We want to build a tethered hexacopter that watches over events, incidents and large sites. It hangs in the air all day on a power cable with a day camera and a thermal camera. The buyers are police and security crews: two people with a van, who should have it ready in ten minutes without tools. Packed, the body goes in a case of 900 × 750 × 600 mm inside, and anything that comes off goes in a 1 m bag. It should weigh under 15 kg without the cable and stay within 2.4 m over the propellers.

The ground station exists. It gives 400 V DC at the aircraft, 2.2 kW all day and 2.5 kW at peaks, with data on the same wires. The tether is 100 m long and 3 mm thick, weighs 1.5 kg and holds 1,500 N. Plan on 1.9 kW in hover. Payload is 1.5 kg, including whatever carries and aims the cameras. They must turn round without end, look from 20° above the horizon to straight down, and follow at 150°/s. It has to be IP54 and work at 40 °C. If the cable goes dead, it needs three minutes of its own to land. If everything fails, it mustn't hit the ground faster than 10 m/s, even if that wrecks it. A 3 g landing or a snagged tether at full thrust mustn't break anything.

We expect to sell 60 a year and want parts and labour under €12,000 each. We're a small shop that cuts metal and prints plastic. The print chamber is 340 × 340 × 600 mm, and there's money for one small injection mould, no more.

---

**What the rotors must lift**

I set a mass budget of 11.5 kg, but the parts add up to an estimated 13.1 kg, so I size everything for that. With 1.5 kg of tether hanging, each rotor lifts 14.6 × 9.81 / 6 = 23.9 N.

A 560 mm propeller sweeps 0.246 m², so its ideal power is 23.9^1.5 / √(2 × 1.225 × 0.246) = 150 W. With a propeller efficiency of 0.67 and 0.8 for motor and controller, six need about 1.7 kW. Some 50 W of electronics comes on top. A 460 mm propeller would need 22% more and break the 1.9 kW limit. A 660 mm one, with this layout scaled up to keep the gap between discs, would bring the span to about 2.36 m and leave almost no margin.

A bought 6010 outrunner drives each propeller directly. Hover takes about 0.6 N m at 3,600 rpm, against 0.7 N m rated. The peak of 1.4 N m at 5,500 rpm is 806 W at the shaft, enough for 56 N if the propeller keeps its 0.67. Total peak thrust is 336 N, or 2.3 times the hanging weight.

**Six arms that come off**

The motors sit on a circle of about 1.5 m, with some 120 mm between the closest discs. Two arms point sideways and four leave the hub's corners at 70° to them. All rise by 6°, which leans the rotors inward and costs 0.5% of the lift.

Folding arms would keep their wires joined, but they put a hinge with play in the load path six times, and a damaged arm could not be swapped in the field. I choose plug-in arms. Peak thrust puts 56 N × 0.575 m = 32 N m into each root. A turned 6061 spigot slides into a 6061 socket, two key pins take the twist and a spring plunger locks it. The keys stand at 80° for anticlockwise rotors and 65° for clockwise ones, so no arm fits a socket of the wrong hand.

The socket's four studs pass through the shell and seat in a metal post between the decks. Their rows are 36 mm apart, so each loaded M4 screw sees about 450 N. At the spigot's O-ring groove the stress is about 49 MPa. The bought carbon tube, 28 × 26 mm, sees 47 MPa where the spigot ends inside it.

**Frame, shell and the one mould**

Two 2.5 mm decks and six milled posts carry the loads. The decks, belly and payload plates are routed from phenolic laminate. Carbon laminate is stiffer, but it costs more and conducts, which I don't want around 400 V.

At 60 aircraft a year no panel pays for a mould, so the shell is laser-sintered PA12. Four panels close round the finished frame. The top cover is 334 mm wide and 378 mm long, so it stands on its tail in the chamber.

The brace over each arm root is needed 360 times a year, and the only mould goes there. It is PA6-GF30 with 2.4 mm walls and 0.6° draft. Its collar guides the tube into the socket, and a polycarbonate cap closes its ribs.

**Power from a thin wire**

Six bought 500 W converters make 48 V. Limited to 8 A each, they give 2.3 kW and draw 2.3 / 0.97 = 2.4 kW, within the station's peak. A 12S, 5 Ah battery floats on the same bus. At full thrust the motors take up to 6 × 900 W / 48 V = 113 A by their peak rating; the converters give 48 A and the battery the rest, under its 120 A fuse. On the battery alone, at 44.4 V, they would draw 122 A, so the flight controller must cap the thrust then.

At 1.9 kW of output the converters lose about 59 W. Blowing outside air through the hub would let rain in, so they sit on both faces of an aluminium cold plate screwed to a finned heat sink outside. Its 111 upright fins have 0.13 m² of surface. They stand some 230 mm outside the nearest propeller disc, where the wash misses them. In calm air, at 5 to 10 W/m²K, they run 45 to 91 K above it, so the heat sink needs its own rainproof fan, which isn't in the model yet; 20 W/m²K would give 23 K. The present fan only stirs the air inside.

**Aiming the cameras**

A belt or gear drive is cheaper but has backlash or stretch, which shows at long zoom. Pan and tilt therefore use the same direct-drive cartridge: a frameless motor, two thin-section bearings preloaded back to back, and an absolute encoder. The pan part weighs an estimated 1.1 kg at 45 mm radius, or 0.0022 kg m². Reaching 150°/s in 0.1 s takes 0.058 N m, against 0.1 N m rated.

A slip ring lets the pan turn endlessly. A pin meets two lugs on the drum at 22° up and 92° down. The turret hangs on rubber mounts, and a silicone diaphragm closes the belly round it.

A shroud keeps rain off the pan drive. If it ended 55 mm above the ball's centre, its edge would lie 9 mm above the day lens's axis at 20° up and shade part of the 28 mm opening. A line from the top of that opening to the belly's nearest edge passes the shroud at 63 mm, so it ends at 66 mm and hides nothing that the belly doesn't. That leaves the pan drive, and the slots where the yoke enters the ball, less cover from rain.

**Landing, snagging and falling**

At 3 g each foot takes 13.1 × 9.81 × 3 / 4 = 96 N. The legs lean 39°, so 61 N bends the 16 × 14 mm carbon tube. At the ferrule's end, 318 mm up, that gives 117 MPa. The feet are soft silicone tubes. The camera's guard hoop stays 118 mm off the ground.

A snagged tether pulls with 336 − 129 = 207 N. Two bridle lines, 325 mm long, share it between eyes at the belly's sides, 113 N each.

For a total failure, spare rotors would not help when the supply is gone, so a parachute sits in a canister on the roof. A 4 m² canopy with a drag coefficient of 0.8 brings 13.1 kg down at 8.1 m/s. A spring cocked from 120 to 32 mm pushes the pack out with roughly 140 N at the start. The safety board fires it from its own capacitors. A 5 g opening puts about 645 N on an 18 × 16 mm carbon spar across the hub: about 255 MPa over its 340 mm span.

**Leads, building and service**

Arm leads run inside the tubes and end in blind-mate plugs. Each arm has a fuse and a switch on the power board. Leads to the belly lie in loops, so that it can be plugged in while it hangs free.

The lower deck is built first, with posts, battery tray and converters. Then come the equipped upper deck, the panels, sockets and braces, heat sink, leg sockets, belly and turret. The battery slides in at the nose, and the cover with its packed parachute goes on last. With the cover off, the avionics unscrew from above. Arms and legs are built aside and plugged in.

**Check against the brief**

The model that follows still has the spring ejector. I won't release it until a gas-driven one replaces it, as set out here.

- Mass under 15 kg: met on an estimate of 13.1 kg, but 14% over my own budget.
- Span: met, about 2.05 m against 2.4 m.
- Case: met; the body with its braces is about 752 × 645 × 515 mm, inside 900 × 750 × 600 mm. An arm with its propeller in line is about 840 mm, so the 1 m bag is met.
- Ten minutes without tools: arms, legs and tether need none; the time is to be tested. Changing the battery takes four screws.
- Payload 1.5 kg: allowed for in the lift. The turret is estimated at about 1.4 kg, which leaves little for anything else, so it has to be weighed.
- Hover on 1.9 kW: about 1.8 kW worked out for still air, with the converters' losses, and under the station's all-day 2.2 kW; to be tested.
- Camera: endless pan and straight down, with the stop at 92°, are met by design. The drives are rated for 200°/s against 150°/s, but the tilt's torque has still to be worked out. Looking 20° up is missed aft, where the belly blocks the view. The belly's edge may cut the top off a wide picture on other headings, and arms and rotors cross the view on many of them. The hoop, the legs, the bridle and the altimeter's hood cross the view at some pan angles, the tether hangs in it straight down, and neither axis has a brake. My question to the buyer: will it do to turn or shift the aircraft when a part of it stands in the picture, though turning twists the tether? If not, the turret must hang lower, which clears the belly but not the hoop, legs, bridle or tether; until they answer, this stays missed.
- IP54: to be tested. Only the hub is gasketed; pods, motors, canister and camera ball drain, with coated or potted electrics.
- 40 °C: missed in calm air until the heat sink has its outside fan; the rise along the cold plate has still to be worked out, and the whole then tested.
- Three minutes on battery: 222 Wh × 0.8 / 1.9 kW = 5.6 minutes; to be tested.
- Under 10 m/s: missed in a fall of more than 5.1 m that is too short for the canopy to open. Under the open canopy 8.1 m/s is worked out, to be tested, but it needs height to open, and the legs may break. A free fall reaches 10 m/s after 10² / (2 × 9.81) = 5.1 m, so a gas-driven ejector must replace the spring to open the canopy sooner, at some cost in weight. Its charge, its mass and the canister's strength under pressure have still to be worked out. It kicks back harder on the printed top cover, which must be tested for it. Drop tests have to find the height it still needs. Even under the canopy the aircraft lands with 13.1 × 8.1² / 2 = 430 J, which can kill, so the ground beneath must be fenced off whenever it flies, with room for drift in the wind.
- 3 g landing: the tube's 117 MPa on four feet, or twice that on two, has to be checked against its maker's strength; the printed leg sockets are to be tested.
- Snagged tether: 207 N is far below the tether's 1,500 N, but a sideways pull can put it all on one eye, and the deck there has to be worked out for that; the printed grip is to be tested.
- Canopy load: it reaches the frame through printed side panels, which I want pulled before flight.
- Chamber and single mould: met; the largest print, the top cover, takes 334 × 58 × 378 mm of 340 × 340 × 600 mm, and only the brace is moulded.
- €12,000: not costed, which must be done before release. The single mould, the laminate and the repeated posts, arms and drives serve it.

design.py (build123d, millimetres) builds the pieces and their assembly, and ends with product, the parts list, where each made piece names the folder of its shop programs. Its other words: bodies: what moves as one, the first standing still; joins: how the copies of a body hold; joints: a tree, each at 0 in the pose drawn; stops: copies that meet at the end of a range; cables: drawn only; order: each copy with the way it comes from, and how far; show: about six seconds of the product at work; slack: loose by nature, but captive; yearly: how many are made in a year; spec: the ratings, loads, sizes and flows of such a product; drives: what moves each axis; tools: tool points with their payload; balances: it walks, flies, swims or balances. Part 1 of 4:

FILE: design.py
"""Tethered hexacopter: a plate frame in a faceted shell, six plug-in arms, four legs, a camera turret and a parachute."""
import math
from functools import cache

from build123d import *


CENTRE = [(0, 0)]


def ring(radius, count, start=0):
    return [(radius * math.cos(a), radius * math.sin(a)) for a in (math.radians(start + 360 * k / count) for k in range(count))]


def corners(x, y, centre=(0, 0)):
    return [(centre[0] + i * x, centre[1] + j * y) for i, j in ((1, 1), (-1, 1), (-1, -1), (1, -1))]


def pair(x, y=0):
    return [(x, y), (-x, y)]


def all_round(quarter):
    """The whole outline, anticlockwise, from its quarter."""
    half = quarter + [(-x, y) for x, y in quarter[::-1]]
    return half + [(-x, -y) for x, y in half]


def inset(outline, by):
    """An anticlockwise outline with every side moved inward."""
    points, moved = [Vector(p) for p in outline], []
    for before, here, after in zip(points[-1:] + points[:-1], points, points[1:] + points[:1]):
        m, n = (Vector(-way.Y, way.X).normalized() for way in (here - before, after - here))
        moved.append(tuple(here + (m + n) * (by / (1 + m.dot(n))))[:2])
    return moved


def shifted(spots, to):
    return [(x + to[0], y + to[1]) for x, y in spots]


# Fasteners
CLEAR = {2: 2.4, 2.5: 2.9, 3: 3.4, 4: 4.5}
SINK_D = 6.8  # for ISO 10642 M3
INSERT_D, INSERT_L, BOSS_D = 4, 6, 9
LEAD_IN, WASHER_T, WASHER_4_T, WIDE_WASHER_T = 0.4, 0.5, 0.8, 1
CLINCH_HOLE = {3: 4.2, 4: 5.4}

# Arms: x, y and heading of each root
ARM_Z, DIHEDRAL, ARM_L = 400, 6, 559
SIDE_ROOT, CORNER_ROOT, CORNER_HEADING = 194, (152, 143), 70
ARM_ROOTS = [(SIDE_ROOT, 0, 0), (*CORNER_ROOT, CORNER_HEADING), (-CORNER_ROOT[0], CORNER_ROOT[1], 180 - CORNER_HEADING)]
ARM_ROOTS += [(-x, -y, heading + 180) for x, y, heading in ARM_ROOTS]
TUBE_D, TUBE_BORE, TUBE_FROM, TUBE_L = 28, 26, 62, 462
ARM_PIN, PLUG_PIN_AT, ROOT_PIN_AT, POD_PIN_AT = (3, 6), 12, 80, 504  # in line on top: they clock plug, spigot, tube and pod

# Hub shell: quarter outlines and their heights
WALL = 2
BELLY_Z, BILGE_Z, SHOULDER_Z, RIM_Z = 310, 338, 427, 437
NOSE_Y = 189
BELLY_LINE = all_round([(138, 27), (143, 82), (114, 140), (43, NOSE_Y)])
BILGE_LINE = all_round([(181, 27), (172.9, 121.5), (122.2, 140), (48, NOSE_Y)])
SHOULDER_LINE = all_round([*BILGE_LINE[:3], (58, NOSE_Y)])
RIM_LINE = all_round([(167, 26), (159, 113), (114, 130), (54, NOSE_Y)])
FLANGE_W, FLANGE_T = 14, 3
END_PANEL, PANEL_GAP, END_SCREWS = [(99, 110), (162, 200), (-162, 200), (-99, 110)], 0.2, corners(44, 168)  # seams beside the braces
LEG_NOTCH, LEG_SEAT_Z = [(111, 141), (141.5, 80), (200, 146), (111, 200)], 340
NOSE_Z, NOSE_WINDOW = 377.5, (80, 58)  # window behind the heat sink and the hatch
NOSE_SCREWS = corners(30, 43)
LAMP_AT, LAMP_HEADING, LAMP_THREAD, LAMP_L, LAMP_SEAT, LAMP_SEAL = (79.5, 168, 330), 56, 6, 14, 5, 0.8

# Top cover
COVER_WALL = 1.6
EAVES_Z, ROOF_Z = 470, 495
EAVES_LINE = all_round([(134, 22), (126, 88), (92, 102), (42, 146)])
ROOF_LINE = all_round([(84, 15), (78, 56), (56, 66), (26, 92)])
COVER_SCREWS, VENT_AT = all_round([(151, 96), (84, 146.5)]), (60, 0)

# Foam gaskets: outline, width and thickness
COVER_SEAL, WINDOW_SEAL, SQUEEZE = (inset(RIM_LINE, 2), 3.5, 2), (corners(45, 34), 3.5, 2), 1 / 3
BELLY_SEAL = (all_round([(137, 27), (138.5, 79.5), (109, 139), (42, 186.5)]), 2.8, 2)
RING_SEAL, BATTERY_PAD = (23, 16, 3), (62, 10, 3)
RING_GAP, PAD_GAP = (size[2] * (1 - SQUEEZE) for size in (RING_SEAL, BATTERY_PAD))

# Frame
BELLY_T, DECK_T = 2, 2.5
BELLY_OUTLINE = all_round([(138, 27), (141, 80), (110.5, 141), (43, NOSE_Y)])
BELLY_SCREWS = all_round([(131, 74), (57, 168)])
UNDER_Z = BELLY_Z - BELLY_T
LOWER_Z, POST_H = 345, 75  # decks and posts
FLOOR_Z = LOWER_Z + DECK_T
UPPER_Z = FLOOR_Z + POST_H
TOP_Z = UPPER_Z + DECK_T
DECK_OUTLINE = all_round([*inset(BILGE_LINE, WALL + 0.4)[:3], (58, 178)])
POST_W, POST_T, POST_WINDOW, POST_SCREW_Y, POST_SCREW_IN = 43, 10, (21, 57), 8, 6
POST_FOOT, POST_FOOT_SCREWS = (26, 7, 15), pair(7.5, -19.5)
SPAR_D, SPAR_BORE, SPAR_L, SPAR_Y, SPAR_Z, SPAR_SEAT = 18, 16, 350, -59, 410.5, 10  # anchors the parachute
DECK_SPACERS = pair(52, -46) + pair(52, 66)
BRIDLE_EYES = pair(130)

# Brace: side view from the arm's root
BRACE_W, BRACE_ROOT, BRACE_WALL, BRACE_R, BRACE_EDGE, DRAFT = 50, 13, 2.4, 4, 2, 0.6
BRACE_SIDE = [(-BRACE_ROOT, -56), (0, -56), (0, 46), (35, 57), (134.5, 24.5), (139, -10), (149, -10), (181, 29), (182, 38), (27, 83), (-BRACE_ROOT, 69)]
BRACE_TROUGH = [(-7.6, 46.2), (35, 59.5), (136.7, 26.3), (141.1, -7.6), (147.9, -7.6), (178.3, 29.5), (178.3, 45), (27, 92), (-11.6, 77)]
BRACE_BACK = [(-20, -53.6), (-BRACE_WALL, -51.4), (-BRACE_WALL, 43.7), (-20, 42.1)]
BRACE_RIBS, RIB_T, CAP_SHEET, CAP_W, CAP_LEGS = [(14, 42), (44, 46), (82, 28), (117, 10)], 1.7, 1, 43.4, (38.8, 156.6)
RIB_GAP, TROUGH_DRAIN = 5, (3, 6, 50, 42)  # rain runs through the ribs, and out at the collar or down the brace's back
COLLAR_BORE = [(0, 122), (14.1, 122), (15.15, 220), (0, 220)]
BRACE_SCREWS, BRACE_SLOT, BRACE_DRAINS = pair(17.5, -43), [(5.2, 6.6, -26), (4.5, 5.9, 4)], [(16, 17.5), (16, -17.5)]

# Arm socket and spigot: radius and distance along the tube
SOCKET_D, SOCKET_SLEEVE, SOCKET_FLOOR, SOCKET_L, SOCKET_FLAT, PLUG_D = 40, 16.5, 6, 62, 19, 20
SOCKET_FLANGE, FLANGE_FRONT, FLANGE_BACK, CUP_BORE, CUP_FLOOR = (45, 41), -7, -10.5, 34, 2  # behind the brace
STUD_D, STUD_SEAT, SOCKET_STUDS = 7.9, 8, [([(-18, 16), (-18, -16)], -14), ([(18, 16), (18, -16)], -17.8)]  # upper and lower pair with their ends
SOCKET_SCREWS, BRACE_PILOT = [spot for spots, _ in SOCKET_STUDS for spot in spots], SOCKET_D + 0.3
SOCKET_OUTSIDE = [(SOCKET_SLEEVE - 0.5, SOCKET_L), (SOCKET_SLEEVE, SOCKET_L - 0.5), (SOCKET_SLEEVE, 24), (SOCKET_D / 2, 22), (SOCKET_D / 2, FLANGE_FRONT)]
SOCKET_INSIDE = [(TUBE_D / 2 + 0.8, SOCKET_L), (TUBE_D / 2, SOCKET_L - 2), (TUBE_D / 2, SOCKET_FLOOR), (PLUG_D / 2, SOCKET_FLOOR), (PLUG_D / 2, CUP_FLOOR)]
KEY_AT, KEY_D, KEY_TIP, KEYWAY_FLOOR, KEYWAY_FLARE = 50, 4, 12.5, 12.4, (8, 4)
KEYWAY_END, KEY_ANGLES = KEY_AT + 0.5, {"CCW": 80, "CW": 65}  # to each side of the plunger: an arm enters only upright, and only a socket of its own hand
KEY_PROFILE = [(1.7, KEY_TIP), (1.95, KEY_TIP + 0.25), (1.95, TUBE_D / 2), (KEY_D / 2 + 0.015, TUBE_D / 2 + 0.3), (KEY_D / 2 + 0.015, SOCKET_SLEEVE), (3.25, SOCKET_SLEEVE)]
KEY_HEAD = [(2, SOCKET_SLEEVE + 1.8), (3.25, SOCKET_SLEEVE + 0.8)]
PLUNGER_AT, PLUNGER_THREAD, PLUNGER_PIN, PLUNGER_L = 14, 8, 4, 15
PLUNGER_HOLE, PLUG_END, RECEPTACLE_BACK, PEG_AT, PEG_D, PEG_L = 4.2, 18, -4, [(0, 14)], 3, 2.5
SNOUT_END = RECEPTACLE_BACK - RING_GAP
SPIGOT_R, SPIGOT_END, SEAL_AT, SEAL_W, SEAL_R = 13.97, 97, 55.5, 2.2, 12.8
SPIGOT_OUTSIDE = [(12.4, SPIGOT_END), (12.9, SPIGOT_END - 1), (12.9, TUBE_FROM), (SPIGOT_R, TUBE_FROM), (SPIGOT_R, SOCKET_FLOOR + 1.5), (13.4, SOCKET_FLOOR)]
SPIGOT_INSIDE = [(11.5, SPIGOT_END), (11.5, PLUG_END + 2), (PLUG_D / 2, PLUG_END), (PLUG_D / 2, SOCKET_FLOOR)]

# Motor pod: heights from the tube's axis
POD_D, POD_RIM_D, POD_BORE, POD_BOTTOM, POD_COVER_D = 66, 76, 61, -15, 60
SLEEVE_D, SLEEVE_L, NECK_D, NECK_L = 36, 80, 33, 100
CLAMP_D, CLAMP_W, CLAMP_GAP, CLAMP_SPAN, CLAMP_H = 39, 8, 1.5, 52, 11
CLAMP_X = -SLEEVE_L - CLAMP_W / 2
CLAMP_SCREWS = [(CLAMP_X, 22.3), (CLAMP_X, -22.3)]
SEAT_Z, SEAT_T, SEAT_PILOT, SEAT_PILOT_D = 14, 5, 1.5, POD_BORE - 0.3
MOTOR_Z = SEAT_Z + SEAT_T
POD_SCREWS, POD_SLEEVE = ring(25, 3), (5, 3.2, 30)  # metal sleeves take the screws' preload
POD_SLEEVE_Z = SEAT_Z - POD_SLEEVE[2]
MOTOR_SCREWS = ring(15, 4, 45)  # 6010 motor base: four M3 on a 30 mm circle
ESC_SIZE, ESC_SCREWS = (26, 34, 12), [(0, 8), (0, -8)]
PHASE_HOLE, PHASE_HOLE_D = [(-22.5, 0)], 11
MOTOR_D, MOTOR_H, STATOR_D = 66, 29, 60
PROP_D, PROP_HUB_D, PROP_HUB_H, PROP_PLATE_D, PROP_PLATE_T = 560, 30, 9, 28, 2
PROP_SCREWS = pair(9)  # propeller seat: 4 mm pilot, two M3 18 mm apart
BLADE_ROWS = [(11, 18, 6.5, 0), (45, 31, 6, 16), (80, 47, 5, 19), (120, 50, 4.2, 14), (165, 45, 3.4, 10), (210, 37, 2.8, 8), (250, 27, 2.2, 6), (PROP_D / 2, 12, 1.4, 6)]  # radius, chord, thickness, pitch
BLADE_ANGLES = [-38, -2, -74, 90, -15, -14]

# Legs: distances along the leg from the middle of the foot
FOOT_AT, LEG_HEADING, LEG_LEAN = (245, 355), 66, 39
FOOT_D, FOOT_BORE, FOOT_L = 42, 26, 52
FOOT_SCREWS, SADDLE_TOP, HOLDER_D, HOLDER_TOP = pair(18), 25, 24, 56
STRIP = (46, 8, 4)  # inside the foot
LEG_D, LEG_BORE, LEG_FROM, LEG_L = 16, 14, 26, 322
LEG_MOUTH, BUTTON_AT, BUTTON_D, FERRULE_L, FERRULE_BOND, FERRULE_BORE = 338, 371, 5, 35, 30, 11
FERRULE_Z = LEG_FROM + LEG_L
FERRULE_OUTSIDE = [(6.5, -FERRULE_BOND), (6.9, 1 - FERRULE_BOND), (6.9, 0), (7.95, 0), (7.95, FERRULE_L - 1.5), (7.4, FERRULE_L)]
LEG_SOCKET_TOP = [(111.5, 141), (141.7, 81), (174, 118), (172, 124), (111.5, 146)]
LEG_SOCKET_BOTTOM, LEG_SOCKET_Z = [*LEG_SOCKET_TOP[:2], (159, 118), (156, 134), (111.5, 143)], 306
LEG_SCREW_Z, DISH_FLOOR, DISH_D, PRY_SLOT, PRY_SLOT_AT = 330, 9, 20, (7, 2.5), (129, 134, 328)

# Power stage
HEAT_SINK_D, HEAT_SINK_BASE, FIN_H, FIN_T, FIN_PITCH, FIN_W, ROW_PITCH = 116, 4, 46, 1.5, 5, 11, 16
FIN_ROWS = [9, 17, 21, 21, 21, 17, 9]
COLD_SCREWS = pair(12.5)
COLD_W, COLD_L, COLD_T, COLD_POST, COLD_TAP = 60, 138, 10, 25, 10  # cold plate, converters and busbars
COLD_FEET = pair(25, -58)
BRICK, BRICK_Y, BRICK_PITCH, BRICK_LUG = (58, 37, 12), -125, 40, 5
BRICK_PIN, BRICK_SCREWS = (25.4, 7.62), [(23.6, 13.1), (-23.6, -13.1)]  # DOSA quarter brick: input pins at one end, output pins at the other
BUS_SIZE, BUS_PIN, BUS_SPINE, BUS_Z = (5, 102, 1.5), 1.5, 8.5, BRICK[2] + 2  # combs: the spine lies beside the pins, a tooth reaches every second one
BUS_X = [end * BRICK_PIN[0] + side * BUS_SPINE for end in (-1, 1) for side in (-1, 1)]
GUARD_ROOM, GUARD_WALL = (24, 106, 6), 1.2
HEAT_PIPE, PIPE_BED, PIPE_AT, EARTH_AT = (8, 120, 3), (8.2, 121, 3.1), pair(4.8), [(0, -57)]
TAG_D, TAG_L, TAG_W, TAG_T = 5.5, 12, 3, 0.3
FAN_SIDE, FAN_T, FAN_SCREWS = 60, 15, corners(25, 25)
POWER_BOARD, POWER_AT, POWER_SCREWS, POWER_DROP = (120, 108), (0, -34), corners(55, 49), 25
BOARD_T, BOARD_R, BOARD_HOLE = 1.6, 3, 3.2
BANK_SOCKETS, BATTERY_SOCKETS, POLE_PITCH = [(7, -9), (17, -9)], [(-7, -9), (-17, -9)], 7.2  # XT60
ARM_OUTLETS = [(48, 0), (48, 19), (-48, 19), (-48, 0), (-48, -19), (48, -19)]
LAMP_SOCKETS = [(54, 36), (54, -36), (-54, -36), (-54, 36)]
FEEDS = {"safety": (12, 17), "computer 1": (18, 24), "computer 2": (-19, 19), "pilot": (-14, 11), "fan": (-10, 19), "turret": (-3, 30), "switch": (-38, -42)}
BATTERY, BATTERY_Y, TRAY_WALL, TRAY_FLOOR, TRAY_END, TRAY_PLAY, TRAY_BAY = (72, 190, 50), 84, 2, 3, 4, 1, 60
BATTERY_PLUG, DOCK, DOCK_SCREWS, DOCK_SUNK = (28, 12, 11), (50, 18, 12), pair(21), 1.2
PLUG_OFFSET = 8  # above the pack's middle, so that it can't dock upside down
TRAY_SCREWS = pair(44, 30) + pair(44, 150)
RIB_END, HATCH_PADS = BATTERY_Y + BATTERY[1] / 2 + PAD_GAP - NOSE_Y, [(0, 15), (0, -19)]
TRAY_ROOF, ROOF_PADS = TRAY_FLOOR + BATTERY[2] + PAD_GAP, [(0, BATTERY_Y - TRAY_WALL + k * TRAY_BAY / 2) for k in (-1, 1)]

# Avionics: size, place and screws of each unit; all but the safety board are screwed from above into nuts that are pressed into the deck
UNIT_SOCKET, UNIT_LUG, PILOT_LUG = (14, 6, 3), 3, 2
PILOT, PILOT_AT, PILOT_SCREWS, PILOT_DAMPER = (46, 94, 16), (0, 61), corners(27, 40), 8
PILOT_SOCKETS = dict(zip(("satellite", "receiver", "supply", "safety", "radio", "altimeter", "computer 2", "computer 1"), corners(11, 40) + corners(11, 28)))
COMPUTER, COMPUTER_AT, COMPUTER_SCREWS = (56, 88, 22), pair(87, 10), [(22, 38), (-22, -38)]
RADIO, RADIO_AT, RADIO_SCREWS = (48, 38, 16), (-91, -74), pair(18)
RECEIVER, RECEIVER_AT, RECEIVER_SCREWS = (36, 24, 10), (-84, 72), pair(13)
GNSS_D, GNSS_AT, GNSS_SCREWS = 50, (0, 135), pair(16)
SAFETY_BOARD, SAFETY_AT, SAFETY_SCREWS, SAFETY_POST = (66, 66), (90, -76), corners(28.5, 28.5), 10
SAFETY_SOCKETS = {"power": (-16, 11), "pilot": (4, 28), "stop": (29, 14), "release": (-12, -28), "sounder": (16, -28)}
DECK_PORTS, DECK_PORT, HARNESS_Z = pair(34, -28), (22, 40), 467

# Belly fittings
MODEM, MODEM_AT, MODEM_SCREWS = (68, 68, 24), (0, -126), corners(28.5, 28.5)
HOOD_AT, HOOD_TOP_D, HOOD_D, HOOD_L, HOOD_SCREWS = (-58, -130), 36, 50, 62, pair(8)
SWITCH, SWITCH_AT, SWITCH_SCREWS = (28, 52, 8), (-76, -34), [(0, 20), (0, -20)]
SOUNDER_AT, SOUNDER_D, SOUNDER_H = (58, -140), 24, 10
INLET_AT, INLET_THREAD, AERIAL_AT, AERIAL_L = (68, -68), 12, (-115, 22), 100

# Parachute: heights along the canister
CHUTE_AT, CHUTE_LEAN = (0, -56, 487), 45
CAN_D, CAN_L, CAN_WALL, CAN_FLOOR, CAN_BEAD = 116, 138, 1.6, 4, 105
FINGERS, FINGER_W, FINGER_L, FINGER_SLIT, BARB, LID_PLAY = 6, 16, 18, 0.8, 0.95, 0.3  # under the lid
LID_D, LID_FROM, LID_RIM, LID_TOP = 136, 99, 130, 157
CAN_SCREWS, CUP_D, CUP_H = pair(48, -18) + pair(20, -47), 122, 55  # cup, ejector and release
DRAIN_D, DRAIN_L = 4, 95
CAN_VENTS, CAN_VENT_D = ring(45, 12)[1:6], 16  # let air in behind the piston, where the floor overhangs the roof
SPRING_D, SPRING_WIRE, SPRING_COILS, SPRING_Z, SPRING_L, SPRING_FREE = 64, 3.5, 4, 16, 32, 120
RELEASE, RELEASE_AT, RELEASE_SCREWS, RELEASE_PIN = (30, 16, 11), (40, 0), pair(9), 4
LATCH_Z, STEM, STEM_BUSH, CHEEK_BUSH = 11.5, (8, 16), (7, 5, 8), (5.5, 4, 4)
STEM_SLOT, STEM_EYE_Z = (STEM[0] + 0.8, STEM[1] + 1), LATCH_Z + (STEM_BUSH[1] - RELEASE_PIN) / 2
RUNNER_W, GUIDE_RIB = 16, (3, 2.5)
RISER_HOLE, RISER_D, RELEASE_LEAD, RELEASE_LEAD_X = [(0, -19)], 3.5, 2.4, 4.2
LID_EYE, CROWN_EYE, LANYARD_AT = (72, 129), (0, 150), (128, -70)

# Camera turret: sizes from the middle of the ball
BALL_Y, BALL_D, BALL_WALL, DRUM_W, SEAM = 50, 142, 2, 54, 0.8
PAN_ANGLE, TILT_ANGLE, TILT_UP, TILT_DOWN = -33, 33, 22, 92
TILT_RANGE = [-TILT_UP - TILT_ANGLE, TILT_DOWN - TILT_ANGLE]
DAMPER_H, DAMPERS, CATCH_AT = 15, corners(74, 40), (94, -48)
PAYLOAD_PLATE, PAYLOAD_Z = (212, 124), 87
BALL_Z = UNDER_Z - DAMPER_H - DECK_T - PAYLOAD_Z
DIAPHRAGM_D, DIAPHRAGM_T, DIAPHRAGM_GRIP, DIAPHRAGM_SCREWS, RING_BORE, RING_T = 78, 1, 0.85, ring(34.5, 4), 60, 3
SHROUD_D, SHROUD_Z, SHROUD_SCREWS = 104, 66, ring(46, 3, 90)
HOOP_R, HOOP_ROD, HOOP_Z, HOOP_FOOT, HOOP_SCREWS = 97, 6, 15, (15, 44, 6), [(0, 15), (0, -15)]
LENS_OFFSET, DAY_WINDOW, DAY_WINDOW_X, HEAT_WINDOW, HEAT_WINDOW_X, GLASS_T = 25, 39, 51, 24, 42, 2
CHEEK_SCREWS, CHEEK_FLAT, CHEEK_FLAT_AT = [(12, -37), (5, -48), (-30, 8)], (-5, -44, 55), 68.5
CHEEK_VENT = [(61, 7)]
YOKE_HALF, YOKE_T, BRIDGE_W, BRIDGE_Z, BRIDGE_T, BRIDGE_SLOT = 35, 5, 40, 73, 7, (7, 64)  # yoke and cameras
YOKE_OUTLINE = [(15, 80), (-15, 80), (-15, 38), (-35, 18), (-35, -14), (-2, -53), (12, -53), (33, -18), (33, 18), (15, 38)]
YOKE_SCREWS, YOKE_TAP, YOKE_PORT = pair(9, BRIDGE_Z + BRIDGE_T / 2), 8, ((0, 50), (14, 26))
CAMERA_W, CAMERA_PLATE_D, CAMERA_PLATE_T = 44, 127.7, 3
DRUM_SCREWS = [(10, 56), (-57, 0), (10, -56)]
STOP_R, STOP_PIN, STOP_LUG = 30, (4, 12), (7, 5)  # a pin in the idler yoke meets two lugs on the drum
STOP_AT, STOP_SPAN = [(0, -STOP_R)], 2 * math.degrees(math.asin((STOP_PIN[0] + STOP_LUG[0]) / (4 * STOP_R)))
STOP_LUGS = ring(STOP_R, 1, -90 - TILT_UP - STOP_SPAN) + ring(STOP_R, 1, -90 + TILT_DOWN + STOP_SPAN)
DAY_SCREWS, HEAT_SCREWS, GYRO_SCREWS = pair(29, LENS_OFFSET), [(1, -40), (19, -40)], [(-42, -12), (-26, -30)]
CONTROLLER_SIDE, CONTROLLER_SCREWS, CONTROLLER_POST = 40, corners(16, 16), 10
SLACK_X, SLACK_Y, SLACK_Z, SLACK_PITCH = 24, -28, 45, 2.1  # the camera leads' loop from the axle to the controller's lower edge

# Pan and tilt drive: heights from the output flange
PAN_Z, TILT_Y = 77, CAMERA_W / 2 + CAMERA_PLATE_T
OUTPUT_D, OUTPUT_T, OUTPUT_SCREWS, SHAFT_BORE = 34, 4, ring(13.5, 4, 45), 12.5
DRIVE_D, DRIVE_TOP, DRIVE_SCREWS, CAP_SCREWS, CAP_TAP, CAP_H = 50, 33, ring(29, 4, 45), ring(22.5, 3, 90), 6, 4.4
BEARING_BORE, BEARING_D, BEARING_W, BEARING_Z = 20, 27, 4, 6  # 6704
BEARING_GAP, END_PLAY, PRELOAD = 2, 0.06, 0.01  # the inner spacer is faced to suit each pair's end play, so the ring nut preloads the pair back to back
BEARING_TOP = BEARING_Z + 2 * BEARING_W + BEARING_GAP
BEARING_SEAT, JOURNAL = BEARING_D + 0.03, BEARING_BORE - 0.03  # for retaining compound
ROTOR_Z, ROTOR_L, STACK_Z, ENCODER_T = 18, 12, 20, 2.5
HOUSING_OUTSIDE = [(DRIVE_D / 2 - 0.5, DRIVE_TOP), (DRIVE_D / 2, DRIVE_TOP - 0.5), (DRIVE_D / 2, 10), (33, 10), (33, 5)]
HOUSING_INSIDE = [(20.4, DRIVE_TOP), (20.03, DRIVE_TOP - 0.5), (20.03, STACK_Z), (19, STACK_Z), (19, BEARING_TOP), (BEARING_D / 2 + LEAD_IN, BEARING_TOP),
                  (BEARING_SEAT / 2, BEARING_TOP - LEAD_IN), (BEARING_SEAT / 2, BEARING_Z), (12.5, BEARING_Z), (12.5, 5)]
SHAFT_L, SHAFT_THREAD, SHAFT_RELIEF = 36.5, 16, (7.3, 31, 32.5)  # M16 x 1
SHAFT_OUTSIDE = [(8.48, SHAFT_RELIEF[1]), (8.48, BEARING_TOP - 0.2), (JOURNAL / 2 - LEAD_IN, BEARING_TOP - 0.2), (JOURNAL / 2, BEARING_TOP - 0.6), (JOURNAL / 2, BEARING_Z),
                 (11, BEARING_Z), (11, OUTPUT_T), (OUTPUT_D / 2, OUTPUT_T), (OUTPUT_D / 2, 0)]
ROTOR_SPACER, INNER_SPACER, OUTER_SPACER = (22, 17.1, ROTOR_Z - BEARING_TOP), (22.4, 20.1, BEARING_GAP - END_PLAY - PRELOAD), (26.9, 24.6, BEARING_GAP)
CAP_HUB_D, CAP_HUB_H, SLIP_SCREWS, SLIP_FLANGE_T, SLIP_L, SLIP_BUSH = 25, 7.2, ring(9.3, 3, 90), 2, 24, (12.9, 5.8, 3)
TURRET_PLUG = (12, 12)
IDLER_SEAT, IDLER_CUSHION, AXLE_PILOT = 33, (32.9, 27.1, BEARING_W), (18, 2)  # the idler bearing is bonded in rubber, which takes up the drum's tolerances
AXLE_OUTSIDE = [(JOURNAL / 2 - 0.4, 12), (JOURNAL / 2, 11.6), (JOURNAL / 2, 8), (11, 8), (11, 3), (20, 3), (20, 0)]
AXLE_BACK = [(AXLE_PILOT[0] / 2, 0), (AXLE_PILOT[0] / 2, LEAD_IN - AXLE_PILOT[1]), (AXLE_PILOT[0] / 2 - LEAD_IN, -AXLE_PILOT[1])]
AXLE_SCREWS = ring(15.5, 3, 90)

# Frames that the copies stand in
FLIP, ALONG_X, UPRIGHT = Rot(180, 0, 0), Rot(0, 90, 0), Rot(90, 0, 0)
HUB = Location()
HALVES = [HUB, Rot(0, 0, 180)]
ROOTS = [Pos(x, y, ARM_Z) * Rot(0, 0, heading) for x, y, heading in ARM_ROOTS]
RISING = Rot(0, -DIHEDRAL, 0)
TUBE_AXIS = RISING * ALONG_X
RIDGE = Vector(BRACE_SIDE[-2])
SLOPES = [(Vector(end) - RIDGE).normalized() for end in (BRACE_SIDE[-1], BRACE_SIDE[-3])]
BRACE_PULL = RISING * Rot(0, -DRAFT, 0)
BRACE_DRAW = BRACE_PULL * Plane.YZ.location
BRACE_SLOTS = [tuple((BRACE_DRAW.inverse() * Pos(-BRACE_ROOT / 2, y, z)).position)[:2] for y, z in BRACE_SCREWS]
TUBES = [root * TUBE_AXIS for root in ROOTS]
PADS = [root * Pos(-BRACE_ROOT, 0, 0) * Plane.YZ.location for root in ROOTS]
POSTS = [pad * Pos(0, 0, -WALL) for pad in PADS]
POST_SCREWS = [tuple((post * Pos(x, 0, -POST_SCREW_IN)).position)[:2] for post in POSTS for x, _ in pair(POST_SCREW_Y)]
SOCKET_ON_POST = POSTS[0].inverse() * TUBES[0]
HANDS = list(KEY_ANGLES) * 3
KEYS = {hand: [Rot(0, 0, side * angle) * Pos(0, 0, KEY_AT) * ALONG_X for side in (1, -1)] for hand, angle in KEY_ANGLES.items()}
PLUG_PIN, ROOT_PIN, POD_PIN = (Pos(-r, 0, at) * ALONG_X for r, at in ((SPIGOT_R - 0.5, PLUG_PIN_AT), (TUBE_D / 2 - 0.1, ROOT_PIN_AT), (SLEEVE_D / 2, POD_PIN_AT)))
PLUNGERS = [tube * Pos(TUBE_D / 2 + 0.5 + PLUNGER_L, 0, PLUNGER_AT) * ALONG_X for tube in TUBES]
PODS = [root * RISING * Pos(ARM_L, 0, 0) for root in ROOTS]
MOTORS = [pod * Pos(0, 0, MOTOR_Z) for pod in PODS]
BELLS = [motor * Rot(0, 0, angle) for motor, angle in zip(MOTORS, BLADE_ANGLES)]
PROPS = [bell * Pos(0, 0, MOTOR_H) for bell in BELLS]
LEGS = [Pos(x, y, FOOT_D / 2) * Rot(0, 0, heading - 90) * Rot(LEG_LEAN, 0, 0) * Rot(0, 0, turn) for (x, y), heading, turn in
        zip(corners(*FOOT_AT), (LEG_HEADING, 180 - LEG_HEADING, 180 + LEG_HEADING, -LEG_HEADING), (180, 0, 180, 0))]
LEG_BOLTS, SIDE_BOLTS = ([tuple((POSTS[k] * Pos(x, 0, z)).position)[:2] for k in posts for x, z in POST_FOOT_SCREWS] for posts in ((1, 2, 4, 5), (0, 3)))
LEG_SCREWS = LEG_BOLTS[:2]
SPAR = Pos(0, SPAR_Y, SPAR_Z) * ALONG_X
TAIL, NOSE = (half * Pos(0, -NOSE_Y, NOSE_Z) * UPRIGHT for half in HALVES)
LAMPS = [half * Pos(LAMP_AT[0], s * LAMP_AT[1], LAMP_AT[2]) * Rot(0, 0, s * LAMP_HEADING) * ALONG_X for half in HALVES for s in (1, -1)]
BANKS = [Pos(0, BRICK_Y, NOSE_Z) * side * Pos(0, 0, COLD_T / 2) for side in (HUB, FLIP)]
BRICKS = [bank * Pos(0, k * BRICK_PITCH, 0) for bank in BANKS for k in (-1, 0, 1)]
BRICK_TAPS = [tuple((brick * Pos(*spot)).position)[:2] for brick in BRICKS for spot in BRICK_SCREWS]
EARTH = Pos(*EARTH_AT[0], NOSE_Z + COLD_T / 2)
POWER = Pos(*POWER_AT, LOWER_Z - POWER_DROP - BOARD_T)
SAFETY = Pos(*SAFETY_AT, TOP_Z + SAFETY_POST)
TRAY_BACK = Pos(0, BATTERY_Y - BATTERY[1] / 2, TRAY_FLOOR + BATTERY[2] / 2 + PLUG_OFFSET) * UPRIGHT
DOCKING = Pos(0, 0, FLOOR_Z) * TRAY_BACK * Pos(0, 0, TRAY_END)
FAN = Pos(0, BRICK_Y, TOP_Z)
HOOD = Pos(*HOOD_AT, UNDER_Z) * FLIP
CHUTE = Pos(*CHUTE_AT) * Rot(CHUTE_LEAN, 0, 0)
LATCH, STEM_EYE = (Pos(0, 0, z) * ALONG_X for z in (LATCH_Z, STEM_EYE_Z))
CUP_DRAIN = Pos((CHUTE * Pos(0, 1 - CAN_D / 2, 1.2)).position) * Rot(92, 0, 0)
TURRET = Pos(0, BALL_Y, BALL_Z)
PAN = TURRET * Rot(0, 0, PAN_ANGLE)
TILT = PAN * Rot(0, TILT_ANGLE, 0)
YOKE, DRUM = PAN * UPRIGHT, TILT * UPRIGHT
STATORS = [TURRET * Pos(0, 0, PAN_Z), YOKE * Pos(0, 0, -TILT_Y) * FLIP]
ROTORS = [PAN * Pos(0, 0, PAN_Z), DRUM * Pos(0, 0, -TILT_Y) * FLIP]
HOOP_FEET = [TURRET * Pos(x, y, PAYLOAD_Z) * FLIP for x, y in pair(HOOP_R)]
HOOK_L, HOOK_W, HOOK_WIRE, GRIP_PIN, GRIP_W, GRIP_BEND = 52, 18, 4, (4, 12), 28, 18
GRIP = Pos(53, 76, 8) * Rot(0, 0, 18) * Rot(0, -21, 0)
HOOK_PIN = Pos(-GRIP_PIN[1] / 2, 0, (HOOK_WIRE + GRIP_PIN[0]) / 2) * ALONG_X


# Features that the pieces are built from

def rod(d, z0, z1, spots=CENTRE, on=HUB, mode=Mode.ADD):
    with Locations(*[on * Pos(x, y, (z0 + z1) / 2) for x, y in spots]):
        Cylinder(d / 2, abs(z1 - z0), mode=mode)


def hole(d, z0, z1, spots=CENTRE, on=HUB):
    rod(d, z0, z1, spots, on, Mode.SUBTRACT)


def countersink(spots, on):
    with Locations(*[on * Pos(x, y, -SINK_D / 4) for x, y in spots]):
        Cone(0, SINK_D / 2, SINK_D / 2, mode=Mode.SUBTRACT)


def lead_in(d, z, on=HUB):
    """Chamfers the mouth of a bore that opens upward at z."""
    with Locations(on * Pos(0, 0, z - LEAD_IN)):
        Cone(d / 2 - LEAD_IN, d / 2 + LEAD_IN, 2 * LEAD_IN, mode=Mode.SUBTRACT)


def slab(width, length, z0, z1, spots=CENTRE, r=0, on=HUB, mode=Mode.ADD):
    with BuildSketch(Plane(on).offset(z0)) as outline:
        with Locations(*spots):
            RectangleRounded(width, length, r) if r else Rectangle(width, length)
    extrude(outline.sketch, z1 - z0, dir=Plane(on).z_dir, mode=mode)


def pocket(width, length, z0, z1, spots=CENTRE, r=0, on=HUB):
    slab(width, length, z0, z1, spots, r, on, Mode.SUBTRACT)


def section(points, z, r=0, on=HUB):
    with BuildSketch(Plane(on).offset(z)) as outline:
        Polygon(*points, align=None)
        if r:
            fillet(outline.vertices(), r)
    return outline.sketch


def prism(points, z0, z1, r=0, on=HUB, mode=Mode.ADD):
    extrude(section(points, z0, r, on), z1 - z0, dir=Plane(on).z_dir, mode=mode)


def faceted(levels, r=0, on=HUB, mode=Mode.ADD):
    loft([section(points, z, r, on) for points, z in levels], ruled=True, mode=mode)


def drafted(width, length, z0, z1, at=(0, 0), on=HUB, mode=Mode.ADD):
    """A block that has these sizes at z0 and narrows toward z1."""
    foot = section(corners(width / 2, length / 2), 0, on=on * Pos(*at, z0) * (HUB if z1 > z0 else FLIP))
    extrude(foot, abs(z1 - z0), taper=DRAFT, mode=mode)


def turned(profile, on=HUB, mode=Mode.ADD):
    revolve(section(profile, 0, on=on * UPRIGHT), Axis(on.position, Plane(on).z_dir), mode=mode)


# Frame

def make_belly_plate():
    with BuildPart() as plate:
        prism(BELLY_OUTLINE, 0, BELLY_T, r=4)
        hole(CLEAR[3], 0, BELLY_T, BELLY_SCREWS + shifted(MODEM_SCREWS, MODEM_AT) + shifted(HOOD_SCREWS, HOOD_AT) + shifted(SWITCH_SCREWS, SWITCH_AT))
        hole(CLEAR[4], 0, BELLY_T, BRIDLE_EYES + shifted(DAMPERS, (0, BALL_Y)))
        hole(6.5, 0, BELLY_T, [AERIAL_AT, HOOD_AT, SOUNDER_AT])
        hole(INLET_THREAD + 0.3, 0, BELLY_T, [INLET_AT, SWITCH_AT])
        hole(DRIVE_D + 8, 0, BELLY_T, [(0, BALL_Y)])
        hole(CLEAR[3], 0, BELLY_T, shifted(DIAPHRAGM_SCREWS, (0, BALL_Y)))
    return plate.part


def make_lower_deck():
    with BuildPart() as deck:
        prism(DECK_OUTLINE, 0, DECK_T, r=4)
        pocket(58, 164, 0, DECK_T, pair(91), r=12)  # arm leads
        pocket(60, 70, 0, DECK_T, [(0, 36), (0, 124)], r=10)
        pocket(96, 70, 0, DECK_T, [(0, -125)], r=12)  # cooling air
        pocket(80, 39, 0, DECK_T, [(0, -33.5)], r=8)  # converter and battery leads
        hole(34, 0, DECK_T, corners(82, 116))
        hole(CLEAR[3], 0, DECK_T, POST_SCREWS + END_SCREWS + DECK_SPACERS + TRAY_SCREWS + COLD_FEET + shifted(POWER_SCREWS, POWER_AT))
        hole(CLEAR[4], 0, DECK_T, BRIDLE_EYES + LEG_BOLTS + SIDE_BOLTS)
        countersink(POST_SCREWS, FLIP)
    return deck.part


def make_upper_deck():
    units = [(PILOT_SCREWS, PILOT_AT), (RADIO_SCREWS, RADIO_AT), (RECEIVER_SCREWS, RECEIVER_AT), (GNSS_SCREWS, GNSS_AT),
             *[(COMPUTER_SCREWS, at) for at in COMPUTER_AT]]
    with BuildPart() as deck:
        prism(DECK_OUTLINE, 0, DECK_T, r=4)
        pocket(*DECK_PORT, 0, DECK_T, DECK_PORTS, r=8)
        pocket(28, 62, 0, DECK_T, corners(139, 52), r=10)
        pocket(40, 56, 0, DECK_T, COMPUTER_AT, r=10)
        pocket(60, 58, 0, DECK_T, [PILOT_AT], r=10)
        hole(40, 0, DECK_T, corners(64, 134) + [(84, 84)])
        hole(9, 0, DECK_T, END_SCREWS)  # for the driver
        hole(FAN_SIDE - 3, 0, DECK_T, [(0, BRICK_Y)])
        pocket(20, 42, 0, DECK_T, [(0, SPAR_Y)], r=8)  # to hitch the riser
        hole(CLEAR[3], 0, DECK_T, POST_SCREWS + DECK_SPACERS + shifted(SAFETY_SCREWS, SAFETY_AT))
        hole(CLINCH_HOLE[3], 0, DECK_T, [spot for screws, at in units for spot in shifted(screws, at)])
        hole(CLINCH_HOLE[4], 0, DECK_T, shifted(FAN_SCREWS, (0, BRICK_Y)))
        countersink(POST_SCREWS, Pos(0, 0, DECK_T))
    return deck.part


def make_root_post():
    """Joins the decks behind an arm and carries its socket; its foot takes a leg, or the bridle's pull."""
    low, high = FLOOR_Z - ARM_Z, UPPER_Z - ARM_Z
    middle = [(0, (low + high) / 2)]
    with BuildPart() as post:
        slab(POST_W, POST_H, -POST_T, 0, middle, r=2)
        pocket(*POST_WINDOW, -POST_T, 0, middle, r=6)
        slab(*POST_FOOT[:2], -POST_T - POST_FOOT[2], -POST_T, [(0, low + POST_FOOT[1] / 2)])
        hole(4, -high, -low, POST_FOOT_SCREWS, UPRIGHT)
        hole(4, -POST_T, 0, BRACE_SCREWS)
        for spots, end in SOCKET_STUDS:
            hole(STUD_SEAT, end, 0, spots, SOCKET_ON_POST)
            hole(4, end - POST_T, end, spots, SOCKET_ON_POST)
        hole(3, -high, -low, pair(POST_SCREW_Y, -POST_SCREW_IN), UPRIGHT)
    return post.part


# Shell

def gasket(outline, width, thickness):
    with BuildPart() as frame:
        prism(outline, 0, thickness, r=width + 1)
        prism(inset(outline, width), 0, thickness, r=1, mode=Mode.SUBTRACT)
    return frame.part


def groove(outline, width, thickness):
    return gasket(inset(outline, -0.3), width + 0.6, thickness * (1 - SQUEEZE))


@cache
def hub_skin():
    """The faceted wall of the hub, from which its four panels are cut."""
    notches = [[(i * x, j * y) for x, y in LEG_NOTCH[::i * j]] for i, j in corners(1, 1)]
    spar_seats = [half * SPAR * end for half in HALVES for end in (HUB, FLIP)]
    with BuildPart() as room:
        faceted([(inset(BELLY_LINE, WALL), BELLY_Z + FLANGE_T), (inset(BILGE_LINE, WALL), BILGE_Z + 1),
                 (inset(SHOULDER_LINE, WALL), SHOULDER_Z - 0.6), (inset(RIM_LINE, WALL), RIM_Z - FLANGE_T)])
        prism(inset(BELLY_OUTLINE, FLANGE_W), BELLY_Z, BILGE_Z)
        prism(inset(RIM_LINE, FLANGE_W), SHOULDER_Z, RIM_Z)
        for notch in notches:
            prism(inset(notch, -WALL), BELLY_Z, LOWER_Z, mode=Mode.SUBTRACT)
        hole(BOSS_D, BELLY_Z, BELLY_Z + INSERT_L + 2, BELLY_SCREWS)
        hole(BOSS_D - 1, RIM_Z - INSERT_L - 2, RIM_Z, COVER_SCREWS)
        pocket(BOSS_D, 30, LOWER_Z - INSERT_L - 1, LOWER_Z, corners(END_SCREWS[0][0], END_SCREWS[0][1] + 10), r=4)
        for end in (TAIL, NOSE):
            hole(BOSS_D, -INSERT_L - 3.5, 0, NOSE_SCREWS, end)
            prism(inset(WINDOW_SEAL[0], -WALL), -FLANGE_T, 0, r=6, on=end, mode=Mode.SUBTRACT)
        with Locations(*spar_seats):
            hole(SPAR_D + 5, SPAR_L / 2 - SPAR_SEAT, SIDE_ROOT)
    with BuildPart() as shell:
        faceted([(BELLY_LINE, BELLY_Z), (BILGE_LINE, BILGE_Z), (SHOULDER_LINE, SHOULDER_Z), (RIM_LINE, RIM_Z)])
        add(room.part, mode=Mode.SUBTRACT)
        for notch in notches:
            prism(notch, UNDER_Z, LEG_SEAT_Z, mode=Mode.SUBTRACT)
        add(Pos(0, 0, BELLY_Z) * groove(*BELLY_SEAL), mode=Mode.SUBTRACT)
        hole(CLEAR[4], LEG_SEAT_Z, LOWER_Z, LEG_BOLTS)
        hole(INSERT_D, BELLY_Z, BELLY_Z + INSERT_L + 2, BELLY_SCREWS)
        hole(INSERT_D, RIM_Z - INSERT_L - 2, RIM_Z, COVER_SCREWS)
        hole(INSERT_D, LOWER_Z - INSERT_L - 1, LOWER_Z, END_SCREWS)
        pocket(2 * BRIDLE_EYES[0][0] + 9, 9, BELLY_Z, BILGE_Z, r=4)
        for end in (TAIL, NOSE):
            pocket(*NOSE_WINDOW, -2 * WALL, 0, r=3, on=end)
            add(end * FLIP * groove(*WINDOW_SEAL), mode=Mode.SUBTRACT)
            hole(INSERT_D, -INSERT_L - 2, 0, NOSE_SCREWS, end)
        with Locations(*spar_seats):
            hole(SPAR_D + 0.4, SPAR_L / 2 - SPAR_SEAT, SPAR_L / 2 + 0.3)
        with Locations(*TUBES):  # snouts for the arm leads' gaskets
            rod(RING_SEAL[0], -BRACE_ROOT - 1.5, SNOUT_END)
            hole(RING_SEAL[1], -2 * BRACE_ROOT, 0)
            hole(STUD_D + 0.7, -2 * BRACE_ROOT, 0, SOCKET_SCREWS)
        with Locations(*PADS):
            hole(CLEAR[4], -WALL - 1, 1, BRACE_SCREWS)
            with Locations((0, BRACE_SIDE[0][1] + 2)):
                Box(20, 10, 1.6, mode=Mode.SUBTRACT)  # drains the brace's back
        with Locations(*LAMPS):
            rod(12, -LAMP_SEAT, 0)
            hole(LAMP_THREAD + 0.3, -LAMP_SEAT, 0)
    return shell.part


def make_end_panel():
    with BuildPart() as panel:
        add(hub_skin())
        prism(inset(END_PANEL, PANEL_GAP), UNDER_Z, EAVES_Z, mode=Mode.INTERSECT)
    return panel.part


def make_side_panel():
    with BuildPart() as panel:
        add(hub_skin())
        for half in HALVES:
            prism(END_PANEL, UNDER_Z, EAVES_Z, on=half, mode=Mode.SUBTRACT)
        split(bisect_by=Plane.YZ)
    return panel.part


def make_top_cover():
    """A faceted roof with the cup that holds the parachute"""
    with BuildPart() as room:
        faceted([(inset(RIM_LINE, 5), RIM_Z + FLANGE_T + 1), (inset(EAVES_LINE, 1), EAVES_Z - COVER_WALL), (inset(ROOF_LINE, 0.5), ROOF_Z - COVER_WALL)])
        prism(inset(RIM_LINE, FLANGE_W), RIM_Z, RIM_Z + FLANGE_T + 2)
        hole(12, RIM_Z, EAVES_Z, COVER_SCREWS)
        hole(CUP_D, -FLANGE_T, CUP_H, on=CHUTE)
        hole(RING_SEAL[0] + 5, -RING_GAP - FLANGE_T, 0, RISER_HOLE, CHUTE)
        hole(DRAIN_D + 2 * COVER_WALL, 0, DRAIN_L, on=CUP_DRAIN)
    with BuildPart() as cover:
        faceted([(RIM_LINE, RIM_Z), (inset(RIM_LINE, 1), RIM_Z + FLANGE_T), (EAVES_LINE, EAVES_Z), (ROOF_LINE, ROOF_Z)])
        add([room.part, Pos(0, 0, RIM_Z) * groove(*COVER_SEAL)], mode=Mode.SUBTRACT)
        hole(7.5, RIM_Z + FLANGE_T + 1, EAVES_Z, COVER_SCREWS)
        hole(CLEAR[3], RIM_Z, EAVES_Z, COVER_SCREWS)
        hole(CAN_D + 0.6, 0, CAN_L, on=CHUTE)
        hole(RING_SEAL[0] + 0.6, -RING_GAP, 0, RISER_HOLE, CHUTE)
        hole(14, -RING_GAP - FLANGE_T, 0, RISER_HOLE, CHUTE)
        hole(DRAIN_D, 0, DRAIN_L, on=CUP_DRAIN)
        hole(INLET_THREAD + 0.3, EAVES_Z, ROOF_Z, [VENT_AT])
        slab(3, 7, EAVES_Z - 1, EAVES_Z + 9, [LANYARD_AT], r=1)
        hole(3.4, -2, 2, on=Pos(*LANYARD_AT, EAVES_Z + 5) * ALONG_X)
        pocket(4, 2.2, EAVES_Z + 5, EAVES_Z + 9, [LANYARD_AT])  # an open clip: it holds the bare lid, and lets the lanyard go when the parachute fires
        hole(CLEAR[3], -FLANGE_T, 0, CAN_SCREWS, CHUTE)
    return cover.part


def make_cover_gasket():
    return gasket(*COVER_SEAL)


def make_belly_gasket():
    return gasket(*BELLY_SEAL)


def make_window_gasket():
    return gasket(*WINDOW_SEAL)


def make_ring_gasket():
    return sleeve(*RING_SEAL)


def make_riser_gasket():
    """Closes round the riser and the release's lead when the canister squeezes it"""
    with BuildPart() as seal:
        add(sleeve(RING_SEAL[0], RISER_D, RING_SEAL[2]))
        hole(RELEASE_LEAD, 0, RING_SEAL[2], [(RELEASE_LEAD_X, 0)])
    return seal.part


def make_battery_pad():
    with BuildPart() as pad:
        slab(*BATTERY_PAD[:2], 0, BATTERY_PAD[2], r=2)
    return pad.part


def make_battery_hatch():
    """Closes the nose; its ribs press the battery onto its dock through two foam pads"""
    r = HEAT_SINK_D / 2
    with BuildPart() as hatch:
        turned([(0, 0), (r, 0), (r, 2), (r - 1, FLANGE_T), (0, FLANGE_T)])
        slab(2, NOSE_WINDOW[1] - 0.6, RIB_END, 0, pair(28) + CENTRE)
        hole(CLEAR[3], 0, FLANGE_T, NOSE_SCREWS)
    return hatch.part

def make_battery_tray():
    """Foam pads under its roof hold the pack down and leave it room to swell."""
    (width, length, height), top = BATTERY, TRAY_ROOF
    with BuildPart() as tray:
        slab(width + 2 * (TRAY_PLAY + TRAY_WALL), length, 0, top + TRAY_WALL, [(0, BATTERY_Y - TRAY_END)], r=1)
        slab(12, 12, 0, TRAY_FLOOR, TRAY_SCREWS, r=1)
        pocket(width + 2 * TRAY_PLAY, length, TRAY_FLOOR, top, [(0, BATTERY_Y)])
        bays = [BATTERY_Y - TRAY_WALL + k * TRAY_BAY for k in (-1, 0, 1)]
        pocket(width - 14, 48, 0, top + TRAY_WALL, [(0, y) for y in bays], r=8)
        pocket(48, height - 14, -width, width, [(y, top / 2 + 2) for y in bays], r=8, on=Plane.YZ.location)
        pocket(BATTERY_PLUG[0] + 3, BATTERY_PLUG[1] + 3, 0, TRAY_END, r=3, on=TRAY_BACK)
        hole(CLEAR[3], 0, TRAY_END, DOCK_SCREWS, TRAY_BACK)
        hole(SINK_D, 0, DOCK_SUNK, DOCK_SCREWS, TRAY_BACK)
        countersink(DOCK_SCREWS, TRAY_BACK * Pos(0, 0, DOCK_SUNK) * FLIP)
        hole(CLEAR[3], 0, TRAY_FLOOR, TRAY_SCREWS)
    return tray.part


# Arms

def trim_flanks(width):
    drafted(240, width, 90, -70, (85, 0), BRACE_PULL, Mode.INTERSECT)


def brace_slots(mode):
    for spot in BRACE_SLOTS:
        faceted([(corners(width / 2, length / 2, spot), z) for width, length, z in BRACE_SLOT], 2, BRACE_DRAW, mode)


def brace_trough():
    """The ribbed hollow that the mould's core leaves from above; the ribs end under the cap."""
    with BuildPart() as ribs:
        for x, foot in BRACE_RIBS:
            drafted(RIB_T, 2 * BRACE_W, foot, foot + 40, (x, 0), BRACE_PULL)
        drafted(240, RIB_GAP, 90, 0, (85, 0), BRACE_PULL, Mode.SUBTRACT)
        prism(inset(BRACE_SIDE, CAP_SHEET), -BRACE_W, BRACE_W, on=UPRIGHT, mode=Mode.INTERSECT)
    with BuildPart() as trough:
        prism(BRACE_TROUGH, -BRACE_W, BRACE_W, r=1.6, on=UPRIGHT)
        trim_flanks(BRACE_W - 2 * BRACE_WALL)
        add(ribs.part, mode=Mode.SUBTRACT)
        drafted(*TROUGH_DRAIN, on=BRACE_PULL)
    return trough.part


def brace_back():
    """The ribbed hollow that a slide leaves behind the root plate."""
    with BuildPart() as back:
        prism(BRACE_BACK, -BRACE_W, BRACE_W, r=1, on=UPRIGHT)
        drafted(BRACE_W - 7, 200, -26, 4, on=BRACE_DRAW, mode=Mode.INTERSECT)
        for spot in pair(5, 40) + pair(5, -41):
            drafted(2.4, 32, 4, -26, spot, BRACE_DRAW, Mode.SUBTRACT)
        for x, y in BRACE_SLOTS:
            drafted(11, 10, 4, -26, (x + math.copysign(1, x), y), BRACE_DRAW, Mode.SUBTRACT)
    return back.part


def brace_form():
    """A bridge from the hub to a collar that guides the tube in; it leaves its mould square to the tube."""
    with BuildPart() as brace:
        prism(BRACE_SIDE, -BRACE_W, BRACE_W, r=BRACE_R, on=UPRIGHT)
        trim_flanks(BRACE_W)
        flanks = [face for face in brace.faces() if abs(face.normal_at().Y) > 0.9]
        fillet([edge for face in flanks for edge in face.edges()], BRACE_EDGE)
    return brace.part


def make_brace():
    with BuildPart() as brace:
        add(brace_form())
        add([brace_trough(), brace_back()], mode=Mode.SUBTRACT)
        hole(BRACE_PILOT, -BRACE_ROOT, BRACE_ROOT, on=TUBE_AXIS)
        turned(COLLAR_BORE, TUBE_AXIS, Mode.SUBTRACT)
        hole(4, 146, ARM_L, BRACE_DRAINS, TUBE_AXIS)
        brace_slots(Mode.SUBTRACT)
    return brace.part


def make_brace_cap():
    """Bonded onto the ribs, it closes the brace's top"""
    with BuildPart() as cap:
        with BuildSketch(Plane.XZ):
            with BuildLine():
                FilletPolyline(RIDGE + SLOPES[0] * CAP_LEGS[0], RIDGE, RIDGE + SLOPES[1] * CAP_LEGS[1], radius=BRACE_R)
                offset(amount=CAP_SHEET, side=Side.RIGHT)
            make_face()
        extrude(amount=CAP_W / 2, both=True)
    return cap.part


def arm_socket(hand):
    """Its four studs pass through the shell and seat in the root post, so the arm's moment goes through metal alone."""
    with BuildPart() as socket:
        slab(*SOCKET_FLANGE, FLANGE_BACK, FLANGE_FRONT, r=4.5)
        hole(CUP_BORE, FLANGE_BACK, FLANGE_FRONT)
        turned(SOCKET_OUTSIDE + [(CUP_BORE / 2, FLANGE_FRONT), (CUP_BORE / 2, CUP_FLOOR)] + SOCKET_INSIDE[::-1])
        for spots, end in SOCKET_STUDS:
            rod(STUD_D, end, FLANGE_BACK, spots)
            hole(CLEAR[4], end, FLANGE_FRONT, spots)
        pocket(10, SOCKET_D, 0, SOCKET_L, [(SOCKET_FLAT + 5, 0)])
        hole(PLUNGER_THREAD, 0, SOCKET_D, on=Pos(0, 0, PLUNGER_AT) * ALONG_X)
        hole(PEG_D, CUP_FLOOR, CUP_FLOOR + PEG_L, PEG_AT)
        for key in KEYS[hand]:
            hole(KEY_D, 0, SOCKET_D, on=key)
    return socket.part


def make_arm_socket_ccw():
    return arm_socket("CCW")


def make_arm_socket_cw():
    return arm_socket("CW")


def make_key_pin():
    with BuildPart() as pin:
        turned([(0, KEY_TIP), *KEY_PROFILE, *KEY_HEAD[::-1], (0, KEY_HEAD[0][1])])
    return pin.part


def arm_spigot(hand):
    """Its keyways find the socket's key pins 38 mm before the contacts meet, and take the arm's twist."""
    seal = [(SPIGOT_R, SEAL_AT + SEAL_W / 2), (SEAL_R, SEAL_AT + SEAL_W / 2), (SEAL_R, SEAL_AT - SEAL_W / 2), (SPIGOT_R, SEAL_AT - SEAL_W / 2)]
    with BuildPart() as spigot:
        turned(SPIGOT_OUTSIDE[:4] + seal + SPIGOT_OUTSIDE[4:] + SPIGOT_INSIDE[::-1])
        hole(PLUNGER_HOLE, 0, TUBE_D, on=Pos(0, 0, PLUNGER_AT) * ALONG_X)
        for key in KEYS[hand]:
            with BuildSketch(Plane(key).offset(KEYWAY_FLOOR)):
                SlotCenterPoint((KEY_AT, 0), (KEY_AT - KEYWAY_END, 0), KEY_D)
                with Locations((KEY_AT - KEYWAY_FLARE[1], 0)):
                    Circle(KEYWAY_FLARE[0] / 2)
            extrude(amount=KEY_D, mode=Mode.SUBTRACT)
        for pin in (PLUG_PIN, ROOT_PIN):
            hole(ARM_PIN[0], -1, ARM_PIN[1], on=pin)
    return spigot.part


def make_arm_spigot_ccw():
    return arm_spigot("CCW")


def make_arm_spigot_cw():
    return arm_spigot("CW")


def make_motor_pod():
    """A pin sets the motor upright on the tube; two screws draw the slit sleeve tight, and epoxy seals it."""
    r, rim, inward = POD_D / 2, POD_RIM_D / 2, Rot(0, -90, 0)
    top, tube_end = SEAT_Z + SEAT_PILOT, ARM_L - TUBE_FROM - TUBE_L
    with BuildPart() as pod:
        turned([(0, POD_BOTTOM), (POD_COVER_D / 2 + 1, POD_BOTTOM), (rim - 1, -9), (rim, -7), (rim, -5), (r + 1, -1), (r, 3), (r, top), (0, top)])
        turned([(0, 20), (SLEEVE_D / 2, 20), (SLEEVE_D / 2, SLEEVE_L), (NECK_D / 2, SLEEVE_L), (NECK_D / 2, NECK_L - 1), (NECK_D / 2 - 1, NECK_L), (0, NECK_L)], inward)
        rod(CLAMP_D, SLEEVE_L, SLEEVE_L + CLAMP_W, on=inward)
        slab(CLAMP_W, CLAMP_SPAN, -CLAMP_H / 2, CLAMP_H / 2, [(CLAMP_X, 0)], r=2)
        hole(CLEAR[3], -CLAMP_H, CLAMP_H, CLAMP_SCREWS)
        hole(POD_D + 0.6, top, SLEEVE_D)
        hole(POD_COVER_D + 0.6, -SLEEVE_D, POD_BOTTOM)
        turned([(0, POD_BOTTOM), (POD_COVER_D / 2 - 3, POD_BOTTOM), (POD_BORE / 2 + 3, -7), (POD_BORE / 2, 0), (POD_BORE / 2, top), (0, top)], mode=Mode.SUBTRACT)
        for k in range(len(POD_SCREWS)):
            slab(10, 9, POD_BOTTOM, SEAT_Z, [(25.9, 0)], r=3, on=Rot(0, 0, 120 * k))
        hole(POD_SLEEVE[0] + 0.2, POD_BOTTOM, top, POD_SCREWS)
        hole(ARM_PIN[0], 0, SLEEVE_D, [(POD_PIN_AT - ARM_L, 0)])
        hole(TUBE_D + 0.1, tube_end, NECK_L, on=inward)
        lead_in(TUBE_D + 0.1, NECK_L, inward)
        hole(PLUG_D, 20, tube_end, on=inward)
        pocket(CLAMP_GAP, 2 * SLEEVE_D, tube_end + 8, NECK_L, on=inward)
    return pod.part


def make_pod_cover():
    r = POD_COVER_D / 2
    with BuildPart() as cover:
        turned([(0, -2.5), (19, -2.5), (20, 0), (r, 0), (r, -2.2), (r - 8, -4.5), (0, -4.5)])
        hole(POD_SLEEVE[0] + 0.2, -5, 0, POD_SCREWS)
        hole(7.6, -5, POD_SLEEVE_Z - POD_BOTTOM, POD_SCREWS)
        hole(2.5, -5, 0, [(-17, 0)])  # drain
    return cover.part


def make_motor_seat():
    with BuildPart() as seat:
        rod(POD_D, SEAT_PILOT, SEAT_T)
        rod(SEAT_PILOT_D, 0, SEAT_PILOT)
        chamfer(seat.edges().group_by(Axis.Z)[0], LEAD_IN)
        hole(CLEAR[3], 0, SEAT_T, MOTOR_SCREWS)
        countersink(MOTOR_SCREWS, FLIP)
        hole(3, 0, SEAT_T, POD_SCREWS + ESC_SCREWS)
        hole(PHASE_HOLE_D, 0, SEAT_T, PHASE_HOLE)
    return seat.part


def make_propeller_plate():
    with BuildPart() as plate:
        rod(PROP_PLATE_D, 0, PROP_PLATE_T)
        hole(CLEAR[3], 0, PROP_PLATE_T, PROP_SCREWS)
        hole(CLEAR[4], 0, PROP_PLATE_T)
    return plate.part
